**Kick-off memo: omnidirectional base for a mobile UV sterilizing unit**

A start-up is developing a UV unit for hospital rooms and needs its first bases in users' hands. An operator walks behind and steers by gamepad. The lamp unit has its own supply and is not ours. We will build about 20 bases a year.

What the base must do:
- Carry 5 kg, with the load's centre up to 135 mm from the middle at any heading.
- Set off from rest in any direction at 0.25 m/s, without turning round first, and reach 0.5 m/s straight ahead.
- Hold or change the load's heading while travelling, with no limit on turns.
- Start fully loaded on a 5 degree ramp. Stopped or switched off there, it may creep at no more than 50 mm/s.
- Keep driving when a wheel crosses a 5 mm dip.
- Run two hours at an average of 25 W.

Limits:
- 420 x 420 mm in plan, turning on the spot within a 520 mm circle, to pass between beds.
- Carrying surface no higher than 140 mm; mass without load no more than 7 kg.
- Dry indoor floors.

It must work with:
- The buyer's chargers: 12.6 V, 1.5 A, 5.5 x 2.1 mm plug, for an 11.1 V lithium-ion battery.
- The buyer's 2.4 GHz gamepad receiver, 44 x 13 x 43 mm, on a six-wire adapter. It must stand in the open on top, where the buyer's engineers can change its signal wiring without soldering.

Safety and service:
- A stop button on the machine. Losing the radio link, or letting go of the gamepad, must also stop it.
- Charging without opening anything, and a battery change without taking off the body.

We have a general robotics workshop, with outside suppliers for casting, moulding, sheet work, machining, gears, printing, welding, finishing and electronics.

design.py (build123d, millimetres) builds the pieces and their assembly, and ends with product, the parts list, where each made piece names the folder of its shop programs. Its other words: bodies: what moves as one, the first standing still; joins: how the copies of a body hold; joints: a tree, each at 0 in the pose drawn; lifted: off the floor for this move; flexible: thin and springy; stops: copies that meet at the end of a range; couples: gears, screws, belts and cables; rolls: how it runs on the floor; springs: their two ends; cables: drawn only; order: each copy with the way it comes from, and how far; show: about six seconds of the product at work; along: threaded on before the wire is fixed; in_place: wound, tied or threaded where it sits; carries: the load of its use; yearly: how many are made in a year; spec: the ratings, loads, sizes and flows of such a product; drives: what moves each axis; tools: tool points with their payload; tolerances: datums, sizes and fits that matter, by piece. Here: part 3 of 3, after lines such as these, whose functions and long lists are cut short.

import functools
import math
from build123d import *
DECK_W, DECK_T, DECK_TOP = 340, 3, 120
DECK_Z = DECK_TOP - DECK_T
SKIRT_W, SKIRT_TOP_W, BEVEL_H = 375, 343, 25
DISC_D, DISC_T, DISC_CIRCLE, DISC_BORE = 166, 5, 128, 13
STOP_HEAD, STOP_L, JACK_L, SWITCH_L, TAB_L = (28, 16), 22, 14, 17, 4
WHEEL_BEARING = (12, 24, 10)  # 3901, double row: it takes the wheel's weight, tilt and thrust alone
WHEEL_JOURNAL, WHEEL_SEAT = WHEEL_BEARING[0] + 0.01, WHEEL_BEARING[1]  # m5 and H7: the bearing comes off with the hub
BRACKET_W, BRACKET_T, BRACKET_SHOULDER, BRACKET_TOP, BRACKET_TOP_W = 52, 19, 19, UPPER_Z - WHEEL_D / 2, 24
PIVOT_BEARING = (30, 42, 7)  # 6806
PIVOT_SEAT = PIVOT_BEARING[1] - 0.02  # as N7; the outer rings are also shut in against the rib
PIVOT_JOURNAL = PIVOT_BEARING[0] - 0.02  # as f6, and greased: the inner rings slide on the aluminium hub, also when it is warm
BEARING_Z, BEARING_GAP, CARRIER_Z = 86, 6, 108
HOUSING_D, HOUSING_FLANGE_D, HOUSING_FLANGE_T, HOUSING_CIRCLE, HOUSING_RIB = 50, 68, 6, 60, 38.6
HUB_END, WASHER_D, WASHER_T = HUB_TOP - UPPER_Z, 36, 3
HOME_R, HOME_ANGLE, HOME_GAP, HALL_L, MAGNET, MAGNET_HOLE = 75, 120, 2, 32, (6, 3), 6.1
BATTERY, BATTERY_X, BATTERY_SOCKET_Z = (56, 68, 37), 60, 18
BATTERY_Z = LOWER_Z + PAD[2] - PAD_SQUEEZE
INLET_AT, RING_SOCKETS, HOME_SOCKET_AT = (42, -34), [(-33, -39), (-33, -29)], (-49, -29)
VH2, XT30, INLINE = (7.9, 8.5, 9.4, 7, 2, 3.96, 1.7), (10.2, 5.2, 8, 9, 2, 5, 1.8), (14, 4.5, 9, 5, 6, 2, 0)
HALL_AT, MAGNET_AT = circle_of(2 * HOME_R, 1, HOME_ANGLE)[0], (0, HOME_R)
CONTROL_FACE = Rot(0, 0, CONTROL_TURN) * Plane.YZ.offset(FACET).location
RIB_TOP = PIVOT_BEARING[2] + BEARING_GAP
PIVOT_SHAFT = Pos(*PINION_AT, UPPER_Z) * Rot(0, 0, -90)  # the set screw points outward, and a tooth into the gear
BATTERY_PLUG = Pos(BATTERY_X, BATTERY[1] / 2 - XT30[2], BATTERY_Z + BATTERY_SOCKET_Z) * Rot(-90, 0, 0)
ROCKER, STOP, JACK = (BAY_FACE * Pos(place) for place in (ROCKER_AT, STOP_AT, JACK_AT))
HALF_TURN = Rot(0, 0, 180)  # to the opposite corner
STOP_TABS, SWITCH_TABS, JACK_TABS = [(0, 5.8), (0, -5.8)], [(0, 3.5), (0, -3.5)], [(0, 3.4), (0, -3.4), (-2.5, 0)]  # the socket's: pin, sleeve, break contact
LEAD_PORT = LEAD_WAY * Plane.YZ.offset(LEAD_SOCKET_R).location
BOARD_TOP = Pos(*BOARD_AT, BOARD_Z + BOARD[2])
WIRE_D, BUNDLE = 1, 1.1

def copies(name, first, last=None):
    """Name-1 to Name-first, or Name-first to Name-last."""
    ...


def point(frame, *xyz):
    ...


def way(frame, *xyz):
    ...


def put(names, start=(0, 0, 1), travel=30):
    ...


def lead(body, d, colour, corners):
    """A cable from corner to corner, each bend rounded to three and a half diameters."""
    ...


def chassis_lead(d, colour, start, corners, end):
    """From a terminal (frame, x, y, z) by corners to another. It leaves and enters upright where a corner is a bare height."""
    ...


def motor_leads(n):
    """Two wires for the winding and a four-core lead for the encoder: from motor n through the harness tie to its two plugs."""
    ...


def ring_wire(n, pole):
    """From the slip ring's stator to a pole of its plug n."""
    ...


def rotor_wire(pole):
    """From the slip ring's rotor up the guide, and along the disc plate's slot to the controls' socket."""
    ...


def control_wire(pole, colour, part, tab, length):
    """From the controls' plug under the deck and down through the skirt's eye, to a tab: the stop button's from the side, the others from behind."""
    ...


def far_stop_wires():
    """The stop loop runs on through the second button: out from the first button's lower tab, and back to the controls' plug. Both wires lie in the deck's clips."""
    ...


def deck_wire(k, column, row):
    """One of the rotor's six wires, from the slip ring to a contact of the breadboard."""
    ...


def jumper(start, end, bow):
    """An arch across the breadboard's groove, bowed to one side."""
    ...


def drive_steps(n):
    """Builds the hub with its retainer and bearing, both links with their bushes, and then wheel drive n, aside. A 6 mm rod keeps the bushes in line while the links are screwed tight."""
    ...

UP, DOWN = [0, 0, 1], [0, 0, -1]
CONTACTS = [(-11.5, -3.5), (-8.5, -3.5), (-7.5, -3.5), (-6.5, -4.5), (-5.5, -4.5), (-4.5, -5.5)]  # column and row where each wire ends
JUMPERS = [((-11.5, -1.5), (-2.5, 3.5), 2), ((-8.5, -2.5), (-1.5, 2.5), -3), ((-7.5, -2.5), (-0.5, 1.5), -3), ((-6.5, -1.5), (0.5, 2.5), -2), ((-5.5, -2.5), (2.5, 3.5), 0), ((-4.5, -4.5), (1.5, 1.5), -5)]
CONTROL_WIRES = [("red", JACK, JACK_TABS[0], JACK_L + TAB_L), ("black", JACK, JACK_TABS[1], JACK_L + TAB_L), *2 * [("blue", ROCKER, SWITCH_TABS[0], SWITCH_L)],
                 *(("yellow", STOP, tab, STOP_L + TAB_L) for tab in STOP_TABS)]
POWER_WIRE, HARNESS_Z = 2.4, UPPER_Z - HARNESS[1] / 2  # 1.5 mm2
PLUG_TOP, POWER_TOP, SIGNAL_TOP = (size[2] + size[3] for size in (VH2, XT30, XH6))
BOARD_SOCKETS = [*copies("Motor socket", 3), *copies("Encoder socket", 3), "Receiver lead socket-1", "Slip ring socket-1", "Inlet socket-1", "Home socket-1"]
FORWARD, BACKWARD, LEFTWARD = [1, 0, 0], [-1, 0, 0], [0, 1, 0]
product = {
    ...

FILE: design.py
    # Rated torques are the motors' continuous ones, peaks those at the bridges' limit of 3.6 A. On the pack's 11.1 V a wheel gives 0.8 N m at 150 rpm,
    # and needs 0.32 to start 11 kg up 5 degrees; the pivot gives 1.5 N m at 47 rpm, and needs 41 rpm to start sideways at 0.3 m/s.
    "drives": [
        {"joint": "left wheel", "by": ["Wheel gearmotor-1", "Wheel gearmotor shaft-1"], "rated": 0.8, "peak": 1.29, "speed": 900},
        {"joint": "right wheel", "by": ["Wheel gearmotor-2", "Wheel gearmotor shaft-2"], "rated": 0.8, "peak": 1.29, "speed": 900},
        {"joint": "pivot", "by": ["Pivot gearmotor-1", "Pivot gearmotor shaft-1"], "rated": 1.5, "peak": 3.7, "speed": 360},
    ],
    # Disc and deck are one platform. The payload's centre may lie 135 off the pivot at any heading: each tyre then keeps 15 N on a level floor, and the robot 40 mm against tipping.
    "tools": [{"on": "Disc-1", "at": [0, 0, DECK_Z + DISC_T], "payload_kg": 5}],
    "carries": [{"on": ["Deck-1"], "newtons": 50}],
    # Rails
    #   VBAT  11.1 V, 15 A: battery, 1.5 mm2 wire, inlet J1 (XT30), blade fuse F1, which hangs under the board behind the battery door.
    #   VM    11.1 V, 6 A with all three drives at rated torque and 10.8 A at most: VBAT through the main relay K4 (16 A) to the bridges U1 to U3.
    #   VIN   10.8 V, 0.5 A: VM through the resettable fuse F2, for the converter, the stop loop and the home sensor.
    #   5 V   1 A: converter U4 from VIN, for the controller A1.
    #   3.3 V 0.8 A: regulator U5 from 5 V, for the three encoders, the receiver and the watchdog.
    #   Charge 12.6 V, 1.5 A: charge socket, slip ring, J9, resettable fuse F3 and a blocking diode to VBAT; the socket's pin is dead.
    # Left, right and pivot motor: bridges U1 to U3, which limit the current to 3.6 A and report it to A1 (it cuts a motor that stays over its rating for 5 s),
    #   changeover relays K1 to K3, J2 to J4 (10 A), two wires of 0.5 mm2 each. Encoders: a four-core lead each, J5 to J7, A1.
    # Receiver: jumpers, breadboard, six rotor wires, slip ring, J8 (PH, where the controls' J9 is XH), A1. Home sensor: three-core lead, J10, A1.
    # Main switch: K4's coil, J9, two rings side by side, the switch, the charge socket's break contact, ground. A plug in the socket switches the robot off.
    # Stop buttons: VIN, J9, slip ring, both buttons in series, back to the bridges' wake inputs and the coils of K1 to K3, whose transistor the watchdog U6 holds on only while A1 pulses it.
    #   The driver's stop is on the gamepad: A1 pulses only while its dead-man button is held and its radio link lasts.
    # Stopped, hung or switched off, K1 to K3 part the motors from the bridges and short them: loaded, the base then rolls straight down 5 degrees at 44 mm/s, but an off-centre load can turn deck and base faster.
    "cables": [
        *[cable for n in range(3) for cable in motor_leads(n)],
        *[chassis_lead(POWER_WIRE, colour, (BATTERY_PLUG, side * XT30[5] / 2, 0, 2), [tuple(point(BATTERY_PLUG, side * XT30[5] / 2, rise, 26)) for rise in (0, -28)] + [BATTERY_Z + BATTERY_SOCKET_Z + 28],
                       (BOARD_TOP * Pos(INLET_AT), side * XT30[5] / 2, 0, POWER_TOP)) for side, colour in ((1, "black"), (-1, "red"))],
        *[ring_wire(n, pole) for n in range(2) for pole in range(6)],
        chassis_lead(2.5, "black", (Pos(HALL_AT), 0, 0, CARRIER_Z - HOME_GAP - HALL_L), [63, 63], (BOARD_TOP * Pos(HOME_SOCKET_AT), 0, 0, SIGNAL_TOP)),
        *[rotor_wire(pole) for pole in range(6)],
        *[control_wire(pole, *wire) for pole, wire in enumerate(CONTROL_WIRES[:5])],
        *far_stop_wires(),
        lead("platform", WIRE_D, "blue", [point(part, *tab, z) for part, tab, z in ((ROCKER, SWITCH_TABS[1], -SWITCH_L), (ROCKER, SWITCH_TABS[1], -27),
                                                                                    (JACK, JACK_TABS[2], -27), (JACK, JACK_TABS[2], -JACK_L - TAB_L))]),
        *[deck_wire(k, *contact) for k, contact in enumerate(CONTACTS)],
        *[jumper(*ends) for ends in JUMPERS],
    ],
    "order": [
        {"put": ["Lower plate-1"]},
        *[{"group": f"block {n}", "steps": [{"put": [f"Hinge block-{n}"]}, put(copies("Chassis dowel", 2 * n - 1, 2 * n), DOWN, 12)]} for n in (1, 2)],
        put("@block 1"), put("@block 2"), put(copies("Chassis screw", 4), DOWN),
        *drive_steps(1), put("@drive 1", travel=70), put("Hinge pin-1", BACKWARD, 20), put("Hinge pin-2", FORWARD, 20),
        *drive_steps(2), put("@drive 2", travel=70), put("Hinge pin-3", FORWARD, 20), put("Hinge pin-4", BACKWARD, 20),
        {"group": "bridge", "steps": [{"put": ["Caster bridge-1"]}, put(copies("Chassis dowel", 5, 6), DOWN, 12), *[put([f"Front caster-{n}", f"Front caster ball-{n}"], DOWN) for n in (1, 2)],
                                      put(copies("Front caster washer", 2)), put(copies("Front caster lock nut", 2))]},
        put("@bridge", travel=40), put(copies("Chassis screw", 5, 6), DOWN), put(["Ball caster-1", "Caster ball-1"], DOWN), put("Caster washer-1"), put("Caster lock nut-1"),
        put(copies("Standoff", 6)),
        {"group": "board", "steps": [{"put": ["Control board-1"]}, put(BOARD_SOCKETS)]},
        put("@board", travel=50), put(copies("Board screw", 6), travel=50),
        put("Battery box-1", travel=50), put(copies("Box screw, thread lock", 2), travel=60), put(copies("Chassis post", 6), travel=60), put(copies("Post screw", 6), DOWN), put(copies("Wheel spring", 2)),
        {"group": "upper plate", "steps": [
            {"put": ["Upper plate-1"]}, put("Hollow hub-1", DOWN, 45), put(copies("Hub screw", 4), travel=45), put(["Slip ring-1", "Slip ring rotor-1"], DOWN), put(copies("Slip ring screw", 3), DOWN),
            put(["Pivot gearmotor-1", "Pivot gearmotor shaft-1"], DOWN), put(copies("Pivot motor screw, thread lock", 4)), put("Pinion-1"),
            put("Set screw, thread lock-1", way(PIVOT_SHAFT, 1, 0, 0), 20), put("Home sensor-1", travel=40), put("Sensor nut-1", DOWN), put("Sensor nut-2")]},
        put("@upper plate", travel=120), put(copies("Post screw", 7, 12)), put("Motor guard-1", DOWN), put(copies("Guard screw, thread lock", 3), DOWN),
        put([*copies("Motor plug", 3), *copies("Encoder plug", 3), "Receiver lead plug-1", "Slip ring plug-1", "Home plug-1", "Power plug-1"], travel=60),
        {"put": ["Harness tie-1"], "in_place": "tied"},
        {"group": "carrier", "steps": [{"put": ["Deck carrier-1"]}, put([*copies("Deck post", 6), "Index pin-1"]), put("Home magnet-1", DOWN)]},
        {"group": "housing", "steps": [
            {"put": ["Pivot housing-1"]}, put(["Pivot bearing outer ring-1", "Pivot bearing inner ring-1"], DOWN), put(["Pivot bearing outer ring-2", "Pivot bearing inner ring-2"]),
            put("Pivot gear-1", DOWN), put(copies("Gear screw, thread lock", 6), DOWN), put("@carrier"), put(copies("Carrier screw", 6))]},
        put("@housing", travel=40), put("Preload wave spring-1"), put("Bearing washer-1"), put(copies("Washer screw, thread lock", 3)),
        # The rotor's wires are threaded through the guide; their contacts then click into the controls' socket.
        put("Disc plate-1"), put(copies("Disc plate screw, thread lock", 3)), put("Wire guide-1", travel=60), put("Controls socket-1"),
        {"group": "side", "steps": [
            {"put": ["Skirt side-1"]}, put(copies("Skirt insert", 4), BACKWARD), put("Stop button-2", way(HALF_TURN * CONTROL_FACE, 0, 0, 1), 35),
            put("Stop button nut-2", way(HALF_TURN * CONTROL_FACE, 0, 0, -1), 35)]},
        {"group": "control side", "steps": [
            {"put": ["Skirt control side-1"]}, put(copies("Skirt insert", 5, 8), FORWARD), put(["Main switch-1", "Stop button-1", "Charge socket-1"], way(CONTROL_FACE, 0, 0, 1), 35),
            put(["Stop button nut-1", "Charge socket nut-1"], way(CONTROL_FACE, 0, 0, -1), 35)]},
        {"group": "body", "steps": [
            {"put": ["Deck-1"]}, put(copies("Load nut", 4) + copies("Wire clip", 4), DOWN), put(copies("Skirt front", 2), DOWN), put(copies("Skirt screw, nylon patch", 2, 3) + copies("Skirt screw, nylon patch", 5, 6), DOWN, 110),
            put("@side", FORWARD, 60), put("@control side", BACKWARD, 60), put(copies("Skirt joint screw, thread lock", 4), BACKWARD), put(copies("Skirt joint screw, thread lock", 5, 8), FORWARD),
            put(["Skirt screw, nylon patch-1", "Skirt screw, nylon patch-4"], DOWN, 110)]},
        put("@body", travel=120), put(copies("Deck screw", 6)), put("Controls plug-1", way(LEAD_PORT, 0, 0, 1), 10), put("Disc-1"), put(copies("Disc screw, thread lock", 6)),
        put("Breadboard-1"), put(["Adapter board-1", "Adapter socket-1"]), put(["Receiver-1", "Receiver lamp-1"]), {"put": copies("Cable tie", 2), "in_place": "tied"},
        # The battery goes in last, from below; the controller's USB socket is reached from below too, through a corner of the skirt.
        {"group": "door", "steps": [{"put": ["Battery door-1"]}, put("Battery pad-1")]},
        put("Battery-1", DOWN, 60), {"put": ["Power plug-2"], "path": [[0, 7, 0], [0, 0, -50]]}, put("@door", DOWN), put(copies("Door screw, nylon patch", 2), DOWN),
    ],
    "show": [
        {"move": {"roll": 250}, "seconds": 1.5},
        {"move": {"pivot": 180}, "seconds": 1.5},
        {"move": {"roll": 0, "pivot": 360}, "seconds": 3},
    ],
    "tolerances": {
        "Pivot housing": {"general": "ISO 2768-mK", "datums": [[HOUSING_FLANGE_D / 2 - 1, 0, CARRIER_Z - BEARING_Z], [0, 0, PIVOT_BEARING[2] / 2]],
                          "features": [{"at": [PIVOT_SEAT / 2, 0, z], "size": "JS7", "position": 0.03, "ra": 1.6} for z in (PIVOT_BEARING[2] / 2, RIB_TOP + PIVOT_BEARING[2] / 2)]},
        "Hollow hub": {"general": "ISO 2768-mK", "features": [{"at": [PIVOT_JOURNAL / 2, 0, HUB_END / 2], "size": "h6", "ra": 0.8}]},
        "Wheel hub": {"general": "ISO 2768-mK", "features": [{"at": [WHEEL_JOURNAL / 2, 0, BRACKET_T - WHEEL_BEARING[2] / 2], "size": "js6", "ra": 0.8}]},
        "Motor bracket": {"general": "ISO 2768-mK", "features": [{"at": [WHEEL_SEAT / 2, 0, BRACKET_T - WHEEL_BEARING[2] / 2], "size": "H7", "position": 0.03, "ra": 1.6}]},
    },
    "spec": {"size": [SKIRT_W, SKIRT_W, 192], "grams": 5500, "volts": 11.1, "watts": 25, "run_hours": 2,
             "loads": [{"on": "Deck-1", "newtons": 50, "way": DOWN, "at": [0, -135, DECK_TOP]}]},
}
